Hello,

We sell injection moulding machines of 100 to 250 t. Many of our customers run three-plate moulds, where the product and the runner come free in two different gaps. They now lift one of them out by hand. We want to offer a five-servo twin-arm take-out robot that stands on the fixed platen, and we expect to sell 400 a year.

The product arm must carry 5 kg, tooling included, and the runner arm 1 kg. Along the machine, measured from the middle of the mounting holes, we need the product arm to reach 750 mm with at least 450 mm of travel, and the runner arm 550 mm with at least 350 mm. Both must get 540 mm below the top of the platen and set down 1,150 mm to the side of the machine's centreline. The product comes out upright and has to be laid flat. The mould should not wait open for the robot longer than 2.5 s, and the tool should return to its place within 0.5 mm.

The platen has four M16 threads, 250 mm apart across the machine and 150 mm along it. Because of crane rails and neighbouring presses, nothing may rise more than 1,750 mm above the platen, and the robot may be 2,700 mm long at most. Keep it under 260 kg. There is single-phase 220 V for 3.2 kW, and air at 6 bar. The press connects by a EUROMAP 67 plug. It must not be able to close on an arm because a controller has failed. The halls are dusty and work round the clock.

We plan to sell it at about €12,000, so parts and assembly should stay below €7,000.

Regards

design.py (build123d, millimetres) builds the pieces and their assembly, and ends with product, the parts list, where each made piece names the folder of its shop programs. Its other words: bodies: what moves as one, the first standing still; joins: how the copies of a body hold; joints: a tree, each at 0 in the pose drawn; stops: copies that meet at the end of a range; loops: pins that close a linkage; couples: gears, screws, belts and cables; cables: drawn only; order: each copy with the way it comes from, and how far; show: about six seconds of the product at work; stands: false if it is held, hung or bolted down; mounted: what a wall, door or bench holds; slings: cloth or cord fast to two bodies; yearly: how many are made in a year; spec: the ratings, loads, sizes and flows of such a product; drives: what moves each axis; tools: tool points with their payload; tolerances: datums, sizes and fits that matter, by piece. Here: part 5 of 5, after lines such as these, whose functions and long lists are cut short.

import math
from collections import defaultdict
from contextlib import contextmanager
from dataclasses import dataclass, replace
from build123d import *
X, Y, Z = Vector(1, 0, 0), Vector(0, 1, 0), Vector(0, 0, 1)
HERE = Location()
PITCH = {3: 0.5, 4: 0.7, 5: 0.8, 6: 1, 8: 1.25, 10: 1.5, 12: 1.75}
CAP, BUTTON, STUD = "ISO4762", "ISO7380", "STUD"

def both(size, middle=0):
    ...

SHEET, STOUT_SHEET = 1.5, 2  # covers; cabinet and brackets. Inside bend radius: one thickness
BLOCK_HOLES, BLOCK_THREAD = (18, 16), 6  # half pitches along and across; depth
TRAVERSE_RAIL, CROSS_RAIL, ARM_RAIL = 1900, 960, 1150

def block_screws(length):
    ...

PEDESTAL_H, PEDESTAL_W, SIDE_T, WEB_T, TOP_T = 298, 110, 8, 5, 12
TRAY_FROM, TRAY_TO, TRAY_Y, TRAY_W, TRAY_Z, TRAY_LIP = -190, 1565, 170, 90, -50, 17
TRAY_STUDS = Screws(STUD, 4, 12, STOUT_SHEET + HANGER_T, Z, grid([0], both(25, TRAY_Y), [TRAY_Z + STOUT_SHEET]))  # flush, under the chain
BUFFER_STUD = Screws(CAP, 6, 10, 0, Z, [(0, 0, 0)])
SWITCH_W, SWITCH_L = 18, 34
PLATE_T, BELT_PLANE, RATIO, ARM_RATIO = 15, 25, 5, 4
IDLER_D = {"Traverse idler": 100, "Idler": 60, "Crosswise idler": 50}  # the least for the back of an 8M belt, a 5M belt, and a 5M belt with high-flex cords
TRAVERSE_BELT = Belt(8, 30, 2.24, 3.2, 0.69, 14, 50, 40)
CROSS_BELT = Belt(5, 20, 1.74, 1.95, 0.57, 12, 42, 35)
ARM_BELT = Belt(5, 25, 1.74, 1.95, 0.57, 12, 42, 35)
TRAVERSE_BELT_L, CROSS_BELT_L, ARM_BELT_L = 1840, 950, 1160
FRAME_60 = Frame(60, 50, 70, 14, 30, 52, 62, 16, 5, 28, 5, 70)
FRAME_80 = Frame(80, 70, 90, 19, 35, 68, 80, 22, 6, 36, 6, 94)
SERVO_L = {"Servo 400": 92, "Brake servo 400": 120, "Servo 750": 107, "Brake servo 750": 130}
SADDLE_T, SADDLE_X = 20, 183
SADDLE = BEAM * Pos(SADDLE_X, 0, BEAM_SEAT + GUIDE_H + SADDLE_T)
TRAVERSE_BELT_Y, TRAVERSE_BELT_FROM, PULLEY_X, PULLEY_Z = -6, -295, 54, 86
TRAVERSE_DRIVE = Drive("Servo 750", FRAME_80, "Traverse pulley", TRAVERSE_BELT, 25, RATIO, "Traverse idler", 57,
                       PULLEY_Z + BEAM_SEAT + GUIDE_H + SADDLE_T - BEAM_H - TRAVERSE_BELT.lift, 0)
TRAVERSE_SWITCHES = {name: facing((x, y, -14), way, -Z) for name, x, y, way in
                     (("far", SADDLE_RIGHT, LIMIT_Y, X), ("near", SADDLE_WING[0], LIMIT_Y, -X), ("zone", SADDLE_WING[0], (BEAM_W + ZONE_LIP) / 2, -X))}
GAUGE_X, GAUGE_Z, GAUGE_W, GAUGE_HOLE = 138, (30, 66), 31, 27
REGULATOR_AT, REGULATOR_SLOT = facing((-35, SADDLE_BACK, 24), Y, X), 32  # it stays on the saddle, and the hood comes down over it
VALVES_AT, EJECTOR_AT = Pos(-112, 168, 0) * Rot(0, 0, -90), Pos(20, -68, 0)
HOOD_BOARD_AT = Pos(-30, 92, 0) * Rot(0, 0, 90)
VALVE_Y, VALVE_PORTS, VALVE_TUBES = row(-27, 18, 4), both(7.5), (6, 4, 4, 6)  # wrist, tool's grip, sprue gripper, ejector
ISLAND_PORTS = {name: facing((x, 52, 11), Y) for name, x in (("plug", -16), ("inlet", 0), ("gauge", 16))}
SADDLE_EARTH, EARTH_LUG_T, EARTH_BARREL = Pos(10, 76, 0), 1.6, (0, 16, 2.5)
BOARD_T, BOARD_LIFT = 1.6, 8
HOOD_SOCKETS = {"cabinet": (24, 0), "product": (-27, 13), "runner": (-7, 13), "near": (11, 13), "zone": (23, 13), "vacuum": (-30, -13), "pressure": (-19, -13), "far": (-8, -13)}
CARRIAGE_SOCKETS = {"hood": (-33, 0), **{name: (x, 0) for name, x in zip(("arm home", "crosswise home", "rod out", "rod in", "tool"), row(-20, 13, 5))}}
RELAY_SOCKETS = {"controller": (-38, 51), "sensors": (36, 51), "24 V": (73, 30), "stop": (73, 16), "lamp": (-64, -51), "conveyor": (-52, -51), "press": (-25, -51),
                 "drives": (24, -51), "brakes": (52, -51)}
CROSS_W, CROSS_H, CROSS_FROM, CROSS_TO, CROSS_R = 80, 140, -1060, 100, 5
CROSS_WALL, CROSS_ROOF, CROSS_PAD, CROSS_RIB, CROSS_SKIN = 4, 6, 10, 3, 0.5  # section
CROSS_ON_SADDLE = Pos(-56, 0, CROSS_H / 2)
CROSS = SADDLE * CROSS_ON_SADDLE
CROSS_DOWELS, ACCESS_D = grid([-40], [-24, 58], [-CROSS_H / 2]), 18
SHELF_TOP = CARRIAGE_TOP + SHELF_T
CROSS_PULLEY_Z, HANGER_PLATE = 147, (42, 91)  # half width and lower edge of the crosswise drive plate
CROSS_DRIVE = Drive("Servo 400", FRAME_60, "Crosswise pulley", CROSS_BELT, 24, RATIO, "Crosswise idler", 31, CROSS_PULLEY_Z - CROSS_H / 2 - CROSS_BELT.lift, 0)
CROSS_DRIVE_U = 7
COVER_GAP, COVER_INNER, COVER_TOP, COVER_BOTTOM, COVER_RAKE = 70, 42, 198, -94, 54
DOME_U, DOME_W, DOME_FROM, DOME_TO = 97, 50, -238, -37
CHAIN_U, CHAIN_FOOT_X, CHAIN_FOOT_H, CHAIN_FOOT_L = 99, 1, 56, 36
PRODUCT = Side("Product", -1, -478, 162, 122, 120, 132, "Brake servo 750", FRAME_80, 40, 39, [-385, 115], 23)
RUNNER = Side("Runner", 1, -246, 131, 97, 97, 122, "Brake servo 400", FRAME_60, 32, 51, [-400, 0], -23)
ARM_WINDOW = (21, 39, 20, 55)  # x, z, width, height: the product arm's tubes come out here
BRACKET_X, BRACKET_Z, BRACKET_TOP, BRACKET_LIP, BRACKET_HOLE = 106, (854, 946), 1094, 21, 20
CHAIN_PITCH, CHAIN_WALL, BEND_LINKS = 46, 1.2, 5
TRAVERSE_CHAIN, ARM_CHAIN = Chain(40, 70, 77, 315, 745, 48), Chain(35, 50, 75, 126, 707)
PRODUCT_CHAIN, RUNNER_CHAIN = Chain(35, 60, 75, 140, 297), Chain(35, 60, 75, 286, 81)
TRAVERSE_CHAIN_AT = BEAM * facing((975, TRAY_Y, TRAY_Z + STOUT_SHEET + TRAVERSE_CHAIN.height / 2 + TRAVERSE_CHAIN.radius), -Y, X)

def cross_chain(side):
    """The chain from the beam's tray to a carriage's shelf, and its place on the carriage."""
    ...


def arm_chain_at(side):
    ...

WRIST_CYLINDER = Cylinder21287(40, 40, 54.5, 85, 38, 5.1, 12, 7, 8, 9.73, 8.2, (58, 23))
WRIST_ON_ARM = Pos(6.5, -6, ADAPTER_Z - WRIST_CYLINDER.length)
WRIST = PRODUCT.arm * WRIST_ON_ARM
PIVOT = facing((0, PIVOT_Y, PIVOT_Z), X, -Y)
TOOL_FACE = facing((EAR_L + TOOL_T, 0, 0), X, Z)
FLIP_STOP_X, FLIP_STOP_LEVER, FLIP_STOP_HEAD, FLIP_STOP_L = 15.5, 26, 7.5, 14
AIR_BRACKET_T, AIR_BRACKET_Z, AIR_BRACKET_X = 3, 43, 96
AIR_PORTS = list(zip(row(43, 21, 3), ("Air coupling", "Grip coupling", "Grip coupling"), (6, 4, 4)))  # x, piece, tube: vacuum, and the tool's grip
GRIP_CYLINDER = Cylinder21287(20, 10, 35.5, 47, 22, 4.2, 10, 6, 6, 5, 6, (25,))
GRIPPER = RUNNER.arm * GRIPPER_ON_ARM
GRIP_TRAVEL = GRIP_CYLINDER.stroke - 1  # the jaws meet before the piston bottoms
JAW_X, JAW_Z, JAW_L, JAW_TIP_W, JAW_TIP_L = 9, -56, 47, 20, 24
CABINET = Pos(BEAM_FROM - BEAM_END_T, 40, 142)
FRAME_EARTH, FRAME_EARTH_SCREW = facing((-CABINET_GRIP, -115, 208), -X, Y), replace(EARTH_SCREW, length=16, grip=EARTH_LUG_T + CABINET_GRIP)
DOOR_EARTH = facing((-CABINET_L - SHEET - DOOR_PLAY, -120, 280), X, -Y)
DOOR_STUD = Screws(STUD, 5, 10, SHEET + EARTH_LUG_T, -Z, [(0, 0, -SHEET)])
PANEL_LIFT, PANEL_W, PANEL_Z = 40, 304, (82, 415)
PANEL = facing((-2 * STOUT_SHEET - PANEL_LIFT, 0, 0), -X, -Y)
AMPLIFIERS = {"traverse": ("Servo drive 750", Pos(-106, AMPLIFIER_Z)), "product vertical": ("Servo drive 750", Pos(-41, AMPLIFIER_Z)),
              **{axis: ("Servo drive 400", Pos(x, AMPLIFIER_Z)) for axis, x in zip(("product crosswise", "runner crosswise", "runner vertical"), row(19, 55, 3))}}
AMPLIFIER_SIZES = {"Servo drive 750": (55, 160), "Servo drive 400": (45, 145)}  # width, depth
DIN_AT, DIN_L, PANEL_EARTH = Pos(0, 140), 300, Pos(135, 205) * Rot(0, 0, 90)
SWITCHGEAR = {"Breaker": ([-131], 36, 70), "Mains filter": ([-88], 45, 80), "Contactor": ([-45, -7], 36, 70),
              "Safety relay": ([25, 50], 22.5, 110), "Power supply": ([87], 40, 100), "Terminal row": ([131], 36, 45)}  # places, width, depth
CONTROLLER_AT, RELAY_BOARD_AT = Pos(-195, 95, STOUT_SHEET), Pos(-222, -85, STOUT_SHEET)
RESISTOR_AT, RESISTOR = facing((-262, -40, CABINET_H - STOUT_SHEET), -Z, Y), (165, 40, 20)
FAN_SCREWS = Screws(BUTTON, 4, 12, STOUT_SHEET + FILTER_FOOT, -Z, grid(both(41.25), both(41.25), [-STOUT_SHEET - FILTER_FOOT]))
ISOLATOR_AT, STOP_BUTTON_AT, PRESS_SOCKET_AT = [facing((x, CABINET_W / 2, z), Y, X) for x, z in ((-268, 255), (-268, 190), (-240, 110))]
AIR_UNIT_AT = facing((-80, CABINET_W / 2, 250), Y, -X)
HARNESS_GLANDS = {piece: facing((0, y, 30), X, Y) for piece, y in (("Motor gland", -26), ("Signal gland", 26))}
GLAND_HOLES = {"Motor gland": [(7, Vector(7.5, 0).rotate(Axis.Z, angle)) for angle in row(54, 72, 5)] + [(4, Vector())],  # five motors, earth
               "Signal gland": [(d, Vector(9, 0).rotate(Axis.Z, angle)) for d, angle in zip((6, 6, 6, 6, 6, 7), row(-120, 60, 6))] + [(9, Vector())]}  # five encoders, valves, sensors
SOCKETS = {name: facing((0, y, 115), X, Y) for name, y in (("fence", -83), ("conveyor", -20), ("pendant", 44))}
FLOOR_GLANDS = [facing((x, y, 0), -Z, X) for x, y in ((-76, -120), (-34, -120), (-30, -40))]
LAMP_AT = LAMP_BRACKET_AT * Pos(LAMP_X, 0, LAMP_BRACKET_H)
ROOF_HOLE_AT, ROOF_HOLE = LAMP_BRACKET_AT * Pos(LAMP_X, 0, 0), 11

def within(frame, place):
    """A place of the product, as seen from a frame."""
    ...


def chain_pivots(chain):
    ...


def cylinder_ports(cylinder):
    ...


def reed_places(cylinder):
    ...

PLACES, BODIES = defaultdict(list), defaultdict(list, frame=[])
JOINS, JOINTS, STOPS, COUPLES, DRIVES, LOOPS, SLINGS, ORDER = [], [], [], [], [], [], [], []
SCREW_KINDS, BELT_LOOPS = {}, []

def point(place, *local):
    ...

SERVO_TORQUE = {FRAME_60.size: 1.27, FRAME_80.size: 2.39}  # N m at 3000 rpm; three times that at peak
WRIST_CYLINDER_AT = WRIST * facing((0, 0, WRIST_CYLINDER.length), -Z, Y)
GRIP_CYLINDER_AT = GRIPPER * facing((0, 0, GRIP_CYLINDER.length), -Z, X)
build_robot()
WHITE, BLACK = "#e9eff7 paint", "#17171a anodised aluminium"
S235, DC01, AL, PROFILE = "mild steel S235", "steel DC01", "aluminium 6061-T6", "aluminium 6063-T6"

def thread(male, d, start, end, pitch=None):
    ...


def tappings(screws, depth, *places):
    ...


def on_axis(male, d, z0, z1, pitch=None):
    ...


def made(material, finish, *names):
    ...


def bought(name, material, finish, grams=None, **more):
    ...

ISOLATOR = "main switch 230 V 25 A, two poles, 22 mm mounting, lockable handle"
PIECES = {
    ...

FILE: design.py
    **made(S235, "black paint", "Tray hanger", "Flag pad"),
    **made(DC01, WHITE, "Cap wrapper", "Cap cheek", "Hump wrapper", "Hump cheek", "Zone cam", "Regulator bracket", "Traverse tray",
           "Hood arch", "Hood front", "Hood back", "Right skirt", "Left skirt", "Gauge bracket", "Hood lug", "Product cover",
           "Runner cover", "Dome rim", "Dome cheek", "Chain foot", "Home flag", "Product chain bracket", "Runner chain bracket", "Cabinet shell", "Cabinet back", "Cabinet floor", "Cabinet roof", "Cabinet door"),
    **made(DC01, "light grey paint", "Lamp bracket"),
    **made(S235, "nickel", "Air bracket"),
    **made("galvanised steel DX51D", "zinc steel", "Mounting plate"),
    **made("aluminium 5052-H32", WHITE, "Crosswise tray", "Crosswise cap"),
    **made(PROFILE, WHITE, "Crosswise beam", "Product arm", "Runner arm"),
    **made(AL, BLACK, "Saddle", "Traverse drive plate", "Product carriage", "Runner carriage", "Shelf", "Crosswise drive plate", "Stop lug", "Arm belt anchor", "Arm belt tensioner",
           "Arm top plate", "Arm bottom plate", "Wrist adapter", "Gripper column"),
    **made(AL, "aluminium", "Traverse belt anchor", "Crosswise belt anchor", "Abutment", *IDLER_D, "Dome block", "Wrist ear", "Tool plate", "Gripper adapter"),
    **made(AL, "#1d4a42 paint", "Wrist fork"),
    **made(AL, "#8d8770 anodised aluminium", "Gripper housing"),
    **made("free-cutting steel 11SMnPb30", "zinc steel", "Switch dog", "Pinion spacer", "Clevis"),
    **made("alloy steel 42CrMo4", "blackened steel", "Idler axle"),
    **made("steel C45", "blackened steel", "Rack", "Pinion", "Wrist shaft", "Toggle link", "Stop block"),
    **made("steel C45", "nickel", "Jaw", "Counter jaw"),
    **made("FR4", "green", "Hood board", "Carriage board", "Relay board"),
    **{piece: {"bought": f"{kind} M{d}x{length}", "finish": "blackened steel" if kind == CAP else "zinc steel"} for piece, (kind, d, length) in SCREW_KINDS.items()},
    **{f"Set screw {size}": {"bought": f"ISO4026 {size}"} for size in ("M4x8", "M5x8", "M8x20")},
    **{f"Dowel {size}": {"bought": f"ISO2338 {size}"} for size in ("4x16", "5x12", "5x35", "6x40", "8x20")},
    **{f"Bearing {size} {part} ring": {"bought": f"BEARING {size}"} for size in (6002, 6902) for part in ("inner", "outer")},
    "Circlip": bought("shaft circlip DIN 471 15 x 1", "spring steel", "blackened steel", flexible=True),
    "Parallel key": bought("parallel key DIN6885 A 5 x 5 x 18", "steel C45", "steel"),
    "Shim ring": bought("bearing shim 15 x 19 x 0.5", "steel", "steel"),
    "Link spacer": bought("spacer washer 4.2 x 8 x 2", "steel", "zinc steel"),
    "Flip stop": bought("stop screw M5 x 14, hexagon head with a polyurethane pad 9 x 5", "steel", "blackened steel", 4, threads=on_axis(True, 5, 0, -FLIP_STOP_L)),
    "Rack roller": bought("sintered bronze bush 6 x 10 x 16", "sintered bronze", "bronze"),
    "Buffer": bought("rubber buffer 20 x 20, stud M6 x 10", "rubber", "black rubber", 14, threads=on_axis(True, 6, 0, -BUFFER_STUD.length)),
    "Long buffer": bought("polyurethane buffer 25 x 30, stud M6 x 10", "rubber", "black rubber", 24, threads=on_axis(True, 6, 0, -BUFFER_STUD.length)),
    "Stop collar": bought("urethane-covered steel collar 20 x 16, core 14, bore 8.5", "steel", "black rubber", 15),
    "Board standoff": bought("hexagon standoff M3 x 8, male-female", "brass", "brass", threads=on_axis(True, 3, 0, -6) + on_axis(False, 3, BOARD_LIFT, BOARD_LIFT - 6)),
    "Cover standoff": bought("hexagon standoff M5 x 70, male-female", "steel", "zinc steel", threads=on_axis(True, 5, 0, -8) + on_axis(False, 5, COVER_GAP, COVER_GAP - 10)),
    "Panel standoff": bought("hexagon standoff M5 x 40, female-female", "steel", "zinc steel", threads=on_axis(False, 5, 0, PANEL_LIFT)),
    "Home switch": bought("inductive proximity switch 18 x 18, top sensing, 24 V NPN, 4 mm", "PBT", "orange plastic", 25),
    "Traverse switch": bought("inductive proximity switch 18 x 18, front sensing, 24 V NPN, 4 mm", "PBT", "orange plastic", 25),
    "Reed switch": bought("cylinder reed switch 24 V with clamp screw", "PBT", "red plastic", 3),
    "Pressure switch": bought("digital pressure and vacuum switch 24 V, with panel clip", "PBT", "dark grey plastic", 45),
    "Grip regulator": bought("miniature air regulator with reverse-flow check, 4 mm push-in ports, panel thread M20 x 1.5", "aluminium", "light grey plastic", 110, threads=on_axis(True, 20, 0, 9, 1.5)),
    "Valve island": bought("valve island, four double-coil 5/2 valves, 24 V 3 W, with suppressor diodes; push-in outlets 6, 4, 4 and 6, inlet 8, gauge port 4", "aluminium", "aluminium", 780),
    "Vacuum ejector": bought("vacuum ejector, 1.0 mm nozzle, with silencer", "aluminium", "aluminium", 80),
    "Earth lug": bought("earth ring lug M5 with serrated lock washer", "copper", "zinc steel"),
    **{f"Cable bush {hole}": bought(f"snap-in cable bush for a {hole} mm hole, 2 mm panel", "PA6", "black plastic") for hole in (ROOF_HOLE, BRACKET_HOLE)},
    "Nut M5": {"bought": "ISO4032 M5"},
    "Thin nut M5": {"bought": "ISO4035 M5"},
    "Nylon nut M4": {"bought": "ISO10511 M4"},
    "Clinch nut M4": {"bought": "CLINCH M4"},
    "Clinch standoff M3": {"bought": f"STANDOFF M3x{STOUT_SHEET + BOARD_LIFT}"},
    **{f"Clinch stud M{studs.d}": {"bought": f"STUD M{studs.d}x{studs.length}"} for studs in (TRAY_STUDS, DOOR_STUD)},
    "Gland plug": bought("sealing plug 10 mm for a cord entry", "PA6", "black plastic"),
    "Port plug": bought("blanking plug 6 mm for a push-in port", "PA6", "grey plastic"),
    "Collar plug": bought("blanking plug 9 mm for a reducer's key hole", "PA6", "black plastic"),
    "Wrist elbow": bought("push-in elbow with flow control G1/8, 6 mm tube", "brass", "nickel", 18, threads=on_axis(True, 9.73, 0, -5, 0.907)),
    "Gripper elbow": bought("push-in elbow with flow control M5, 4 mm tube", "brass", "nickel", 8, threads=on_axis(True, 5, 0, -5)),
    **{piece: bought(f"bulkhead quick coupling M12 x 1, {tube} mm tube", "brass", "nickel", 40, threads=on_axis(True, 12, 0, 12, 1)) for _, piece, tube in AIR_PORTS},
    "Lock nut M12": bought("lock nut M12 x 1", "brass", "nickel", threads=on_axis(False, 12, 0, 4, 1)),
    **{f"Lock nut M{d}": bought(f"lock nut M{d} x 1.5", "PA6", "black plastic", threads=on_axis(False, d, 0, 5, 1.5)) for d in (20, 22, 32)},
    "Gland M20": bought("dome-nut cord entry M20 x 1.5, grips 7 to 13 mm", "PA6", "black plastic", 12, threads=on_axis(True, 20, 0, -10, 1.5)),
    **{piece: bought(f"dome-nut cord entry M32 x 1.5 with a seal for {len(holes)} cables", "PA6", "black plastic", 32, threads=on_axis(True, 32, 0, -10, 1.5)) for piece, holes in GLAND_HOLES.items()},
    "Press socket": bought("bulkhead connector, 50 poles and earth, to EUROMAP 67", "aluminium", "grey paint", 210),
    "Panel socket": bought("keyed circular panel socket M20, 12 poles, 5 A", "PA6", "black plastic", 18, threads=on_axis(True, 20, 0, -12, 1.5)),
    "Servo drive 750": bought("AC servo drive 750 W, 220 V, 5.5 A rated, 17 A peak, with dynamic brake and braking resistor", "aluminium", "dark grey plastic", 1300),
    "Servo drive 400": bought("AC servo drive 400 W, 220 V, 2.8 A rated, 10 A peak, with dynamic brake and braking chopper", "aluminium", "dark grey plastic", 900),
    "Braking resistor": bought("aluminium-clad braking resistor 50 ohm 100 W, with thermal switch", "aluminium", "aluminium", 280),
    "Isolator handle": bought(ISOLATOR, "PA6", "red plastic", 35, threads=on_axis(True, 22, 0, -10, 1.5)),
    "Isolator body": bought(ISOLATOR, "PA6", "black plastic", 110),
    "DIN rail": bought("DIN rail 35 x 7.5, 300 long", "steel", "zinc steel"),
    "Breaker": bought("circuit breaker C20, two poles, 230 V, DIN clip", "PA6", "light grey plastic", 230),
    "Mains filter": bought("mains filter 250 V 20 A, DIN clip", "steel", "zinc steel", 450),
    "Contactor": bought("contactor 25 A with mirror contact, coil 24 V with suppressor, DIN clip", "PA6", "grey plastic", 260),
    "Safety relay": bought("two-channel safety relay 24 V, instant contacts and contacts delayed 0.5 s, DIN clip", "PA6", "yellow plastic", 180),
    "Power supply": bought("power supply 230 V to 24 V 100 W, 4.2 A, DIN clip", "PC", "grey plastic", 270),
    "Terminal row": bought("terminal row with earth terminals, 24 A, DIN clip", "PA6", "green plastic", 110),
    "Controller": bought("five-axis take-out robot controller 24 V 10 W", "steel", "dark grey paint", 750),
    "Fan": bought("axial fan 92 x 92 x 25, closed corners with M4 inserts, 24 V 3 W, 87 m3/h", "PBT", "black plastic", 95, threads=tappings(FAN_SCREWS, 10)),
    "Fan filter": bought("filter housing for a 92 mm fan, with snap-off lid and exchangeable mat", "ABS", "black plastic", 45),
    "Stop button": bought("emergency stop button 22 mm, 40 mm head, twist release, 2 NC", "PA6", "red plastic", 56, threads=on_axis(True, 22, 0, -13, 1.5)),
    "Air service unit": bought("air filter regulator G1/4 with gauge and lockable 3/2 shut-off valve", "aluminium", "grey plastic", 520),
    "Lamp base": bought("signal lamp 50 mm with buzzer, LED 24 V 2 W, on a pole", "ABS", "white plastic", 150, threads=on_axis(True, 20, 0, -10, 1.5)),
    "Lamp lens": bought("signal lamp 50 mm with buzzer, LED 24 V 2 W, on a pole", "PC", "#b9b4cf plastic", 40),
}
for drive in (TRAVERSE_DRIVE, CROSS_DRIVE, PRODUCT.drive, RUNNER.drive):
    PIECES[drive.pulley] = bought(f"timing pulley HTD {drive.belt.pitch}M, {drive.teeth} teeth, {drive.belt.width} mm belt, bore {drive.frame.shaft}, hub and keyway", "aluminium", "aluminium",
                                  threads=[thread(False, 5, (0, -drive.frame.shaft / 2, 0), (0, 3 - drive.pitch_r, 0))])
    frame, (grams, torque, pull) = drive.frame, {FRAME_60.size: (1100, 40, 2.4), FRAME_80.size: (2400, 110, 4)}[drive.frame.size]
    unit = f"planetary reducer {frame.size} mm, ratio {drive.ratio}, {torque} N m, output on taper rollers for {pull} kN of belt pull"
    PIECES[drive.reducer] = bought(unit, "steel", "aluminium", grams, threads=tappings(frame.reducer_screws, 12, Pos(0, 0, PLATE_T)) + tappings(frame.motor_screws, 14, Pos(0, 0, -frame.length)))
    PIECES[f"{drive.reducer} input"] = bought(unit, "steel", "steel", threads=tappings(frame.collar_screw, 9))
    PIECES[f"{drive.reducer} output"] = bought(unit, "steel", "steel")
for label, length in (("Traverse", TRAVERSE_RAIL), ("Crosswise", CROSS_RAIL), ("Arm", ARM_RAIL)):
    unit = f"profile rail and carriage 20, standard, {length} long, 17.8 kN"
    PIECES[f"{label} rail"] = bought(unit, "bearing steel", "ground steel", round(2.21 * length))
    PIECES[f"{label} block"] = bought(unit, "bearing steel", "ground steel", 300, threads=tappings(block_screws(12), BLOCK_THREAD))
for belt, length, names in ((TRAVERSE_BELT, TRAVERSE_BELT_L, ("Traverse belt", "Traverse belt loop")), (CROSS_BELT, CROSS_BELT_L, ("Crosswise belt", "Crosswise belt loop")),
                            (ARM_BELT, ARM_BELT_L, ("Arm belt", "Product belt loop", "Runner belt loop"))):
    for piece in names:
        PIECES[piece] = bought(f"open timing belt HTD {belt.pitch}M, {belt.width} wide, {'high-flex ' * (belt is CROSS_BELT)}steel cords", "rubber", "black rubber", flexible=True)
for piece, chain in (("Traverse chain", TRAVERSE_CHAIN), ("Product chain", PRODUCT_CHAIN), ("Runner chain", RUNNER_CHAIN), ("Arm chain", ARM_CHAIN)):
    PIECES[piece] = bought(f"energy chain {chain.height} x {chain.width}, R{chain.radius}, {len(chain_pivots(chain)) - 1} links, end links with strain-relief combs", "PA6", "black plastic", flexible=True)
for piece, frame, grams, brake in (("Servo 400", FRAME_60, 1100, ""), ("Brake servo 400", FRAME_60, 1500, ", brake 24 V 1.5 N m"),
                                   ("Servo 750", FRAME_80, 2200, ""), ("Brake servo 750", FRAME_80, 2800, ", brake 24 V 3.2 N m")):
    unit = f"AC servo motor {piece.split()[-1]} W, 220 V, {SERVO_TORQUE[frame.size]} N m, 3000 rpm, 17-bit multi-turn absolute encoder{brake}"
    PIECES[piece] = bought(unit, "aluminium", "black paint", grams)
    PIECES[f"{piece} shaft"] = bought(unit, "steel", "steel")
for piece, cylinder, grams in (("Wrist cylinder", WRIST_CYLINDER, 470), ("Gripper cylinder", GRIP_CYLINDER, 130)):
    unit, tip = f"compact air cylinder {cylinder.bore} x {cylinder.stroke}, magnetic piston", cylinder.length + cylinder.nose
    ports = [thread(False, cylinder.port, point(port), point(port, 0, 0, -6), PITCH.get(cylinder.port, 0.907)) for port in cylinder_ports(cylinder)]
    PIECES[piece] = bought(unit, "aluminium", "#1d4a42 paint", grams, threads=ports)
    PIECES[f"{piece} rod"] = bought(unit, "aluminium", "stainless steel", threads=on_axis(False, cylinder.rod_thread, tip, tip - cylinder.rod - 2))

# ---------------------------------------------------------------- cables and air tubes; but for those that hang outside

# Supply rails
#   220 V, 15 A: mains cord (3 x 2.5 mm2), terminal row, lockable main switch, C20 breaker, filter. The earth core goes on to lugs on the mounting plate, the shell and beam, the door and the saddle.
#   220 V switched, 15 A: from the filter through two contactors in series to the five servo drives (2.5 mm2).
#   24 V, 4.2 A: power supply behind the filter. Controller 0.4 A, relays and contactors 0.8 A, sensors 0.3 A, fan and lamp 0.3 A.
#   24 V safe: through both safety relays. Valves 0.5 A by their instant contacts; brakes 0.8 A by their delayed ones.
#   Air, 6 bar: lockable shut-off valve that vents the robot, filter regulator, 8 mm tube through the traverse chain, valve island.
# Loads and sensors
#   Traverse and product vertical servos (17 A peak): the 750 W drives. Both crosswise servos and the runner vertical servo (10 A peak): the 400 W drives.
#     Each has one unbroken chain cable from drive to plug (4 x 1 mm2; 5.5 A lasting), and one screened, twisted-pair cable for its encoder, with the battery at the drive.
#     The 400 W drives share their DC link and the braking resistor, which takes the runner arm's 60 J a descent.
#   Brakes of the two vertical servos: each drive's brake output pulls a relay of the relay board, which feeds two more cores of the motor's cable. A Zener diode lets them close at once.
#   Four home switches, three reed switches, two limit switches, zone, vacuum and supply pressure switch: the controller's inputs, by the carriage boards, the hood board, an 18-core cable and the relay board.
#   Four double-coil valves, which stay as they are without current: the controller's outputs, by a 12-core cable.
#   Stop buttons of the cabinet, the pendant and the press: in series, in both channels of the first safety relay, which also tells the press.
#   Guards of the press and gate of the fence: likewise, on the second. Either relay cuts the valves and has the drives stop the axes at once (0.2 s from full speed);
#     0.5 s later it drops both contactors, whose mirror contacts it watches, and the brakes. Without mains, the drives short their motors' windings.
#   Press, to EUROMAP 67: the relay board gives the permits to close, to open fully and to move the ejector back and forward, and the mode; it reads mould open and closed, both ejector positions, automatic and reject.
#     Mould area free is wired past the controller, through force-guided relays that the switches pull: both arms up, or the saddle in the outer zone. The permits for cores are bridged in the socket.
#   Conveyor and signal lamp: the relay board. Pendant: the controller. Fan: the 24 V supply.

CABLES, BEND = [], 3.5  # bend radius in diameters
SHEATH, GREY, TUBE, EARTH = "black rubber", "grey plastic", "black plastic", "green plastic"
MOTOR_LANES, ENCODER_LANES = [(26, 4), (18, 4), (18, -4), (10, 4), (10, -4)], [(-27, 4), (-27, -4), (-20, 4), (-20, -4), (-13, 4)]  # across and outward in the traverse chain


def on(body, place, *corners, radius=0):
    """Corners of a cable's way, given in a place that moves with a body."""
    return [(body, point(place, *corner), radius) for corner in corners]


def lay(d, finish, *stretches):
    """Lays a cable through its corners, and rounds them."""
    way = sum(stretches, [])
    through = [[way[0][0], way[0][1], (way[1][1] - way[0][1]).normalized()]]
    for (_, a, _), (body, b, radius), (_, c, _) in zip(way, way[1:], way[2:]):
        before, after = (b - a).normalized(), (c - b).normalized()
        cut = (radius or BEND * d) * (after - before).length / (after + before).length
        for spot, heading in ((b - before * cut, before), (b + after * cut, after)):
            if (spot - through[-1][1]).length > 0.5:
                through.append([body, spot, heading])
    if (way[-1][1] - through[-1][1]).length > 0.5:
        through.append([way[-1][0], way[-1][1], (way[-1][1] - way[-2][1]).normalized()])
    CABLES.append({"d": d, "finish": finish, "through": through})


def in_chain(chain, place, first_body, last_body, across, outward=0):
    """The way through a chain, from its first end to its last."""
    radius = chain.radius + outward - 2
    run = [(pivot.X, pivot.Y + radius - chain.radius, across) for pivot in chain_pivots(chain)[-1:-round(chain.last / CHAIN_PITCH):-3]][::-1]
    entry = on(first_body, place, (10 - chain.first, -radius, across))
    bend = on(first_body, place, (radius, -radius, across), (radius, radius, across), radius=radius)
    slope = on(first_body, place, *run[:-1]) if chain.rise else []
    return entry + bend + slope + on(last_body, place, (10 - chain.last, *run[-1][1:]))


def socket(board, place, name):
    return point(place, *board[name], BOARD_LIFT + BOARD_T)


def above(spot, z):
    return spot[0], spot[1], z


def off_lug(place):
    """The start of an earth lead, out of its lug's barrel."""
    x, y, z = EARTH_BARREL
    return point(place, x, y, z), point(place, x, y + 14, z)


def wire_cabinet():
    def inside(d, start, end, *via, finish=GREY):
        """A lead between two ends, each a terminal and a spot before it."""
        lay(d, finish, on("frame", CABINET, *start, *via, *end[::-1]))

    def over(spot, z):
        return spot, above(tuple(spot), z)

    def relay(name, z):
        return over(socket(RELAY_SOCKETS, RELAY_BOARD_AT, name), z)

    def behind(name, across=0):
        """From a round socket down behind the mounting plate, and out under it."""
        _, y, z = SOCKETS[name].position
        return (-18, y + across, z), (-35, y + across, z), (-35, y + across, 72), (-100, y + across, 72)

    def back_wall(place, x, depth, reach):
        return point(place, x, 0, -depth), point(place, x, 0, -depth - reach)

    gland, (inlet, _) = tuple(FLOOR_GLANDS[0].position), clamp("Terminal row", -1, 0, 0)
    inside(10, (above(gland, -25), above(gland, 40)), over((inlet.X + 2, inlet.Y, inlet.Z - 9), 75), finish=SHEATH)  # mains cord
    plate = off_lug(PANEL * PANEL_EARTH)
    inside(2.5, plate, clamp("Terminal row", 1, -11, -88), before(plate[1], -88)[1], finish=EARTH)
    inside(2.5, off_lug(FRAME_EARTH), clamp("Terminal row", -1, 11, -95), (-10, -130, 60), (-60, -146, 60), (-95, -146, 60), finish=EARTH)
    inside(2.5, off_lug(DOOR_EARTH), clamp("Terminal row", 1, 11, -190), (-300, -150, 60), (-262, -150, 60), (-262, -150, 173), finish=EARTH)  # long enough to set the door aside
    inside(5, clamp("Terminal row", 1, 0, -200), back_wall(ISOLATOR_AT, -10, 60, 30), (-278, 20, 200))
    inside(5, back_wall(ISOLATOR_AT, 10, 60, 22), clamp("Breaker", 1, 0, -170), (-250, 83, 190))
    inside(5, clamp("Breaker", -1, 0, -125), clamp("Mains filter", -1, 5.5, -125))
    inside(5, clamp("Mains filter", 1, 5.5, -128), clamp("Contactor", 1, 0, -128))
    inside(5, clamp("Contactor", -1, 0, -115), clamp("Contactor", -1, 0, -115, 1))
    inside(4, clamp("Mains filter", 1, -16.5, -172), clamp("Power supply", 1, 0, -172))
    inside(3, clamp("Power supply", -1, -11, -166), clamp("Safety relay", -1, -5.5, -166))
    inside(3, clamp("Safety relay", -1, 5.5, -136), clamp("Safety relay", -1, 5.5, -136, 1))
    for k in (0, 1):  # coil and mirror contact
        inside(3, clamp("Safety relay", -1, -5.5, -142 - 5 * k, 1), clamp("Contactor", -1, 11, -142 - 5 * k, k))
    for k, axis in enumerate(AMPLIFIERS):
        inside(4, clamp("Contactor", 1, 0, -230, 1), amplifier(axis, "mains", -230))
        inside(4, amplifier(axis, "control", -244), over(point(CONTROLLER_AT, 56 - 28 * k, 36, 46), 85), (-244, 90 - 6 * k, 130))
        if "vertical" in axis:
            inside(3, amplifier(axis, "brake", -250), relay("drives", 80))
            inside(3, relay("brakes", 70), amplifier(axis, "brake cores", -256), (-256, -60, 130))
    for a, b in (("product crosswise", "runner crosswise"), ("runner crosswise", "runner vertical")):
        inside(4, amplifier(a, "link", -218), amplifier(b, "link", -218))
    resistor = [point(RESISTOR_AT, 15 - RESISTOR[0] / 2 - reach, 10, 12) for reach in (0, 36)]
    inside(4, resistor, amplifier("runner vertical", "resistor", -240), (-250, -143, 340))
    inside(4, clamp("Power supply", -1, 0, -176), controller_port("24 V", 100))
    inside(3, clamp("Power supply", -1, 11, -160), relay("24 V", 60))
    for k, colour in enumerate(("red plastic", "black plastic")):  # the fan's two leads
        inside(1.6, clamp("Power supply", 1, 22 * k - 11, -262 - 2 * k), over((-280 - 2 * k, 150, 299), 288), (-296 - 2 * k, 90, 288), finish=colour)
    inside(4, back_wall(STOP_BUTTON_AT, 3, 47, 100), clamp("Safety relay", 1, -5.5, -210))
    inside(4, back_wall(STOP_BUTTON_AT, -3, 47, 40), behind("pendant", 5))
    for k in (0, 1):  # the press's stop, and its guards
        inside(4, clamp("Safety relay", 1, 5.5, -186 - 6 * k, k), back_wall(PRESS_SOCKET_AT, 22 - 8 * k, 15, 40))
    inside(4, clamp("Safety relay", 1, -5.5, -164, 1), behind("fence"), (-164, -83, 72))
    inside(3, clamp("Safety relay", -1, 5.5, -184, 1), relay("stop", 66))
    inside(3, clamp("Safety relay", -1, 5.5, -190, 1), controller_port("stop", 80))
    inside(6, relay("press", 76), back_wall(PRESS_SOCKET_AT, -18, 15, 50), (-270, -40, 100))
    inside(5, controller_port("relays", 75), relay("controller", 75))
    inside(4, relay("conveyor", 64), behind("conveyor"))
    inside(4, behind("pendant"), controller_port("pendant", 72))
    lamp = tuple(point(LAMP_AT, 0, 0, 100))
    inside(5, relay("lamp", 330), over(lamp, 385))


def before(spot, x):
    return spot, (x, spot.Y, spot.Z)


def clamp(name, up, across, x, copy_index=0):
    spots, _, depth = SWITCHGEAR[name]
    return before(point(PANEL * DIN_AT, spots[copy_index] + across, 33 * up, 0.7 * depth - 3), x)


def amplifier(axis, terminal, x):
    piece, place = AMPLIFIERS[axis]
    across, up, proud = {"mains": (-9, 14, 12), "link": (-9, -4, 12), "resistor": (-9, -18, 12), "brake cores": (-9, -40, 12), "motor": (-9, -52, 12),
                         "control": (11, 6, 8), "brake": (11, -6, 8), "encoder": (11, -45, 8)}[terminal]
    return before(point(PANEL * place, across, up, AMPLIFIER_SIZES[piece][1] + proud), x)


def controller_port(name, z):
    spot = point(CONTROLLER_AT, {"relays": -55, "stop": -30, "valves": -5, "pendant": 25, "24 V": 55}[name], -38, 50)
    return spot, above(tuple(spot), z)


def to_hood(start, across, outward):
    """From a start at the cabinet along the tray and through the traverse chain, in which each cable bends to 7.5 diameters or more."""
    way = in_chain(TRAVERSE_CHAIN, TRAVERSE_CHAIN_AT, "frame", "traverse", across, outward)
    _, lane, level = way[0][1]
    low = PEDESTAL_H + TRAY_Z + STOUT_SHEET + (4.5 if outward > 0 else 13.5)
    return start + on("frame", HERE, (TRAY_FROM - 45, lane, low), (540, lane, low), (620, lane, level)) + way


def through_gland(piece, hole, *start):
    x, y, _ = GLAND_HOLES[piece][hole][1]
    return on("frame", CABINET, *start[:2], radius=3 * GLAND_HOLES[piece][hole][0]) + on("frame", CABINET, *start[2:]) + on("frame", CABINET * HARNESS_GLANDS[piece], (x, y, -60), (x, y, 75))


def servo_cables(axis):
    """The ways of an axis's motor cable and encoder cable, from its drive to where they rise beside the traverse servo."""
    k, ways = list(AMPLIFIERS).index(axis), []
    for piece, terminal, x, (across, outward) in (("Motor gland", "motor", -238, MOTOR_LANES[k]), ("Signal gland", "encoder", -234, ENCODER_LANES[k])):
        start = amplifier(axis, terminal, x)
        way = to_hood(through_gland(piece, k, *start, (x, 0.6 * start[0].Y, 84), (-130, HARNESS_GLANDS[piece].position.Y + 8 * k - 16, 84)), across, outward)
        _, y, z = point(SADDLE.inverse(), *way[-1][1])
        ways.append(way + on("traverse", SADDLE, (-2 + outward, y, z)))
    return ways


def wire_traverse():
    def under_hood(*corners):
        return on("traverse", SADDLE, *corners)

    def port(name):
        return under_hood(point(VALVES_AT * ISLAND_PORTS[name], 0, 0, 40), point(VALVES_AT * ISLAND_PORTS[name]))

    board = {name: tuple(socket(HOOD_SOCKETS, HOOD_BOARD_AT, name)) for name in HOOD_SOCKETS}
    motor, encoder = servo_cables("traverse")
    lay(7, SHEATH, motor, under_hood((0, 163, 131), (PULLEY_X - 11, 163, 131)))
    lay(6, SHEATH, encoder, under_hood((0, 219, 130), (PULLEY_X - 9, 219, 130)))
    earth = clamp("Terminal row", -1, -11, -104)
    lay(4, EARTH, to_hood(through_gland("Motor gland", 5, *earth, (-104, -70, 50)), 26, -4), under_hood((10, 144, 14), *off_lug(SADDLE_EARTH)[::-1]))
    lay(7, GREY, to_hood(through_gland("Signal gland", 5, *controller_port("valves", 96), (-120, 40, 96)), -13, -5), port("plug"))
    sensors = socket(RELAY_SOCKETS, RELAY_BOARD_AT, "sensors")
    lay(9, GREY, to_hood(through_gland("Signal gland", 6, sensors, above(tuple(sensors), 52), (-125, 26, 52)), 1, 5), under_hood((board["cabinet"][0], 169, 23), above(board["cabinet"], 16)))
    lay(8, TUBE, to_hood(on("frame", CABINET * AIR_UNIT_AT, (-36, 0, 32), (-85, 0, 32)) + on("frame", HERE, (-330, TRAY_Y + 20, 262)), 1, -6), port("inlet"))
    tops = {name: tuple(point(place, -8, 0, 3 if name == "far" else 9)) for name, place in TRAVERSE_SWITCHES.items()}
    lay(3, GREY, under_hood(board["far"], above(board["far"], 34), (160, 70, 34), above(tops["far"], 34), tops["far"]))
    for name, y in (("near", 105), ("zone", 113)):
        lay(3, GREY, under_hood(board[name], above(board[name], 30), (-66, y, 30), (-96, y, 6), (-177, y, 6), above(tops[name], 6), tops[name]))
    for k, (name, z) in enumerate(zip(("vacuum", "pressure"), GAUGE_Z)):
        lay(3, GREY, under_hood(board[name], above(board[name], 140 + 4 * k), (-20, -45, 140 + 4 * k), (143, -45, z + 40), (143, -45, z), (143, -68.5, z)))
    lay(6, TUBE, under_hood(outlet(3, 0), above(outlet(3, 0), 96), (-50, 120, 96), (-50, -20, 96), (12, -68, 70), (12, -68, 34)))  # valve to ejector
    lay(4, TUBE, under_hood((22, -59, 11), (22, -44, 11), (131, -45, GAUGE_Z[0]), (131, -68.5, GAUGE_Z[0])))  # vacuum switch
    tap = tuple(point(VALVES_AT * ISLAND_PORTS["gauge"], 0, 0, 16))
    lay(4, TUBE, port("gauge")[1:], under_hood(tap, above(tap, 160), (131, -20, 160), (131, -45, GAUGE_Z[1]), (131, -68.5, GAUGE_Z[1])))  # supply pressure switch
    lay(4, TUBE, under_hood(outlet(2, 0), above(outlet(2, 0), 88), above(regulator_port(-1), 88), regulator_port(-1)))  # valve to regulator


def outlet(valve, port):
    return tuple(point(VALVES_AT, VALVE_PORTS[port], VALVE_Y[valve], 62))


def regulator_port(way):
    return tuple(point(REGULATOR_AT, 8 * way, -15, -28))

def wire_carriage(side):
    carriage, arm, label = f"{side.name.lower()} crosswise", f"{side.name.lower()} vertical", side.name.lower()
    slots = iter(range(7) if side is RUNNER else range(7, 17))
    level, bracket_z = SHELF_TOP + PRODUCT_CHAIN.height / 2, sum(BRACKET_Z) / 2

    def aboard(*corners):
        return on(carriage, side.carriage, *[side.at(*corner) for corner in corners])

    def on_arm(*corners):
        return on(arm, side.arm, *[side.at(*corner) for corner in corners])

    def from_hood(across, outward, start):
        """Up from a start under the hood, along the tray beside the crosswise beam, and through the chain to the shelf."""
        slot, (chain, place) = next(slots), cross_chain(side)
        x, z = -88.5 - 7.5 * (slot % 3), 43 + 7.5 * (slot // 3)
        way = in_chain(chain, side.carriage * place, "traverse", carriage, side.way * across, outward)
        mouth = point(CROSS.inverse(), *way[0][1])
        turn = [(x, -580, z), (mouth.X, -700, mouth.Z)] if side is PRODUCT else [(x, -376 - 4 * slot, z), (mouth.X, -376 - 4 * slot, mouth.Z)]
        rise = above(tuple(point(SADDLE.inverse(), *start[-1][1])), z + CROSS_H / 2)
        return start + on("traverse", SADDLE, rise) + on("traverse", CROSS, (x, 122, z), *turn) + way

    def up_the_arm(across, outward):
        """From the dome through the arm's chain and its bracket, and down inside the profile."""
        way = in_chain(ARM_CHAIN, side.carriage * arm_chain_at(side), arm, carriage, -side.way * across, outward)[::-1]
        x, u, z = CHAIN_FOOT_X - ARM_CHAIN.height / 2 + 2 - outward, CHAIN_U + across, bracket_z + outward
        edge, inner = across / 3, 24 - outward
        return (aboard((x, u, SHELF_TOP + 22 + outward)) + way[1:]
                + on_arm((86 + outward, u, z + 62), (86 + outward, edge, z), (inner, edge, z), (inner - 3, edge, ARM_WINDOW[1] + 8 + across / 2)))

    def tube(d, start, across, outward, *end):
        over_board = aboard((-187 + across, CHAIN_U + across, level + 5 + outward / 2))
        lay(d, TUBE, from_hood(across, 6 + outward / 2, on("traverse", SADDLE, *start)), over_board, up_the_arm(across, outward), on_arm(*end))

    hood = tuple(socket(HOOD_SOCKETS, HOOD_BOARD_AT, label))
    board = {name: side.at(*socket(CARRIAGE_SOCKETS, side.board, name)) for name in CARRIAGE_SOCKETS}
    plug_u, back, u = side.pulley_u - side.frame.size / 2 - 6, -side.frame.length, CROSS_DRIVE_U
    motor, encoder = servo_cables(arm)
    lay(7, SHEATH, from_hood(17, -6, motor), aboard((-170, 48, level - 8), (back - 78, plug_u - 7, side.pulley_z + 6), (back - 46, plug_u, side.pulley_z + 6)))
    lay(6, SHEATH, from_hood(7, -6, encoder), aboard((-180, 50, level - 8), (back + 16 - SERVO_L[side.servo], plug_u + 1, side.pulley_z + 9)))
    motor, encoder = servo_cables(carriage)
    lay(7, SHEATH, from_hood(-6, -6, motor), aboard((-193, 38 + u, level - 8), (-203, 36 + u, CROSS_PULLEY_Z + 11)))
    lay(6, SHEATH, from_hood(-17, -6, encoder), aboard((-204, 46 + u, level - 8), (-218, 49 + u, CROSS_PULLEY_Z), (-252, 40 + u, CROSS_PULLEY_Z)))
    rise = on("traverse", SADDLE, hood, above(hood, 50 - 4 * side.way), (-34 + 4 * side.way, 132, 66 - 4 * side.way))
    lay(6, GREY, from_hood(-17, 4, rise), aboard((-204, DOME_U, level + 2), (board["hood"][0] - 12, DOME_U, level + 2), board["hood"]))
    front, rear = [(-60, -20, SHELF_TOP + 12), (24, -36, SHELF_TOP + 12), (24, -36, 2)], [(-45, 50, SHELF_TOP + 3), (-38, 43, 160), (-6, 43, 135), (-6, 43, side.dog_z + SWITCH_W / 2)]
    for name, x, way in (("arm home", -168, front), ("crosswise home", -172, rear)):
        lay(3, GREY, aboard(board[name], above(board[name], SHELF_TOP + 29), (x, DOME_U - 10, SHELF_TOP + 29), (x, 56, SHELF_TOP + 29), *way))
    if side is PRODUCT:
        elbows = [side.at(*point(within(side.arm, WRIST_CYLINDER_AT) * port, 19, 0, 11.5)) for port in cylinder_ports(WRIST_CYLINDER)]
        for port, (across, (x, u, z)) in enumerate(zip((12, 0), elbows)):
            tube(6, [outlet(0, port)], across, 3, (14, -50 - 3 * port, 40), (x, -52 - 3 * port, z), (x, u, z))
        for (port_x, _, d), start, across, outward in zip(AIR_PORTS, ([(28, -68, 34), (28, -68, 175), (-30, 60, 195), (-60, 125, 195)], [outlet(1, 0)], [outlet(1, 1)]), (-12, 8, -6), (2, -3, -3)):
            x, u, z = side.at(*point(WRIST_ON_ARM, port_x, 0, AIR_BRACKET_Z + 12))
            tube(d, start, across, outward, (24, -50, 40 + across / 3), (x + 28, -50, -12), (x + 12, u, z + 30), (x, u, z))
        reeds = [side.at(*point(within(side.arm, WRIST_CYLINDER_AT) * place, -13, 0, 4)) for place in reed_places(WRIST_CYLINDER)]
        to_reeds = [((24, -44, 36), (x - 24, -44, -24 + 8 * k), (x - 24, u, z + 10), (x, u, z + 6), (x, u, z)) for k, (x, u, z) in enumerate(reeds)]
    else:
        elbows = [side.at(*point(within(side.arm, GRIP_CYLINDER_AT) * port, 15, 0, 9.5)) for port in cylinder_ports(GRIP_CYLINDER)]
        for start, across, (x, u, z) in zip(([regulator_port(1)], [outlet(2, 1)]), (8, -8), elbows):
            lane, bow = 23 - across / 4, x + 16 - across / 4
            tube(4, start, across, 2, (lane, 12, 4), (lane, 24, -24), (bow, u, -70), (bow, u, z), (x, u, z))
        x, u, z = side.at(*point(within(side.arm, GRIP_CYLINDER_AT) * reed_places(GRIP_CYLINDER)[0], -13, 0, 4))
        to_reeds = [((18, 11, 4), (18, u, -22), (x, u, -50), (x, u, z))]
    for name, outward, to_reed in zip(("rod out", "rod in"), (-3, -5), to_reeds):
        for core in both(1):  # a reed switch's twin lead, from the socket's second and third pin
            pin = Vector(board[name]) + side.way * (1 + core) * Y
            lay(1.2, GREY, aboard(pin, above(tuple(pin), SHELF_TOP + 24)), up_the_arm(core - 14, outward), on_arm(*[(x + core, u, z) for x, u, z in to_reed]))


def wire_robot():
    wire_cabinet()
    wire_traverse()
    for side in (RUNNER, PRODUCT):
        wire_carriage(side)


wire_robot()

product = {
    "name": "Twin-arm traverse take-out robot for injection moulding machines",
    "yearly": 400,
    "pieces": PIECES,
    "bodies": BODIES,
    "joins": JOINS,
    "joints": JOINTS,
    "stops": STOPS,
    "couples": COUPLES,
    "loops": LOOPS,
    "slings": SLINGS,
    "drives": DRIVES,
    "cables": CABLES,
    "tools": [{"on": "Tool plate-1", "at": point(WRIST * PIVOT * TOOL_FACE), "payload_kg": 5},
              {"on": "Jaw-1", "at": point(GRIPPER, 1, 0, JAW_Z - JAW_L + JAW_TIP_L / 2), "payload_kg": 1}],
    "order": ORDER,
    "tolerances": {piece: {"features": [{"at": point(place, *spot) + rise * Z, "size": "H7", "position": 0.02} for spot in CROSS_DOWELS]}
                   for piece, place, rise in (("Saddle", CROSS_ON_SADDLE, -SADDLE_T / 2), ("Crosswise beam", HERE, CROSS_PAD / 2))},
    "show": [
        {"move": {"product crosswise": -150, "runner crosswise": -60, "gripper": GRIP_TRAVEL}, "seconds": 0.6},
        {"move": {"product vertical": -520, "runner vertical": -480}, "seconds": 0.8},
        {"move": {"product crosswise": -230, "runner crosswise": -20}, "seconds": 0.4},
        {"move": {"gripper": 0}, "seconds": 0.2},
        {"move": {"product crosswise": -150, "runner crosswise": -70}, "seconds": 0.4},
        {"move": {"product vertical": 0, "runner vertical": 0}, "seconds": 0.8},
        {"move": {"traverse": 660, "wrist": 90}, "seconds": 1.1},
        {"move": {"product vertical": -420, "gripper": GRIP_TRAVEL}, "seconds": 0.6},
        {"move": {"product vertical": 0, "gripper": 0}, "seconds": 0.6},
        {"move": {"traverse": 0, "wrist": 0, "product crosswise": 0, "runner crosswise": 0}, "seconds": 1.1},
    ],
    "stands": False,
    "mounted": ["Foot-1"],
    "spec": {"grams": 215000, "volts": 220, "watts": 3200},
}
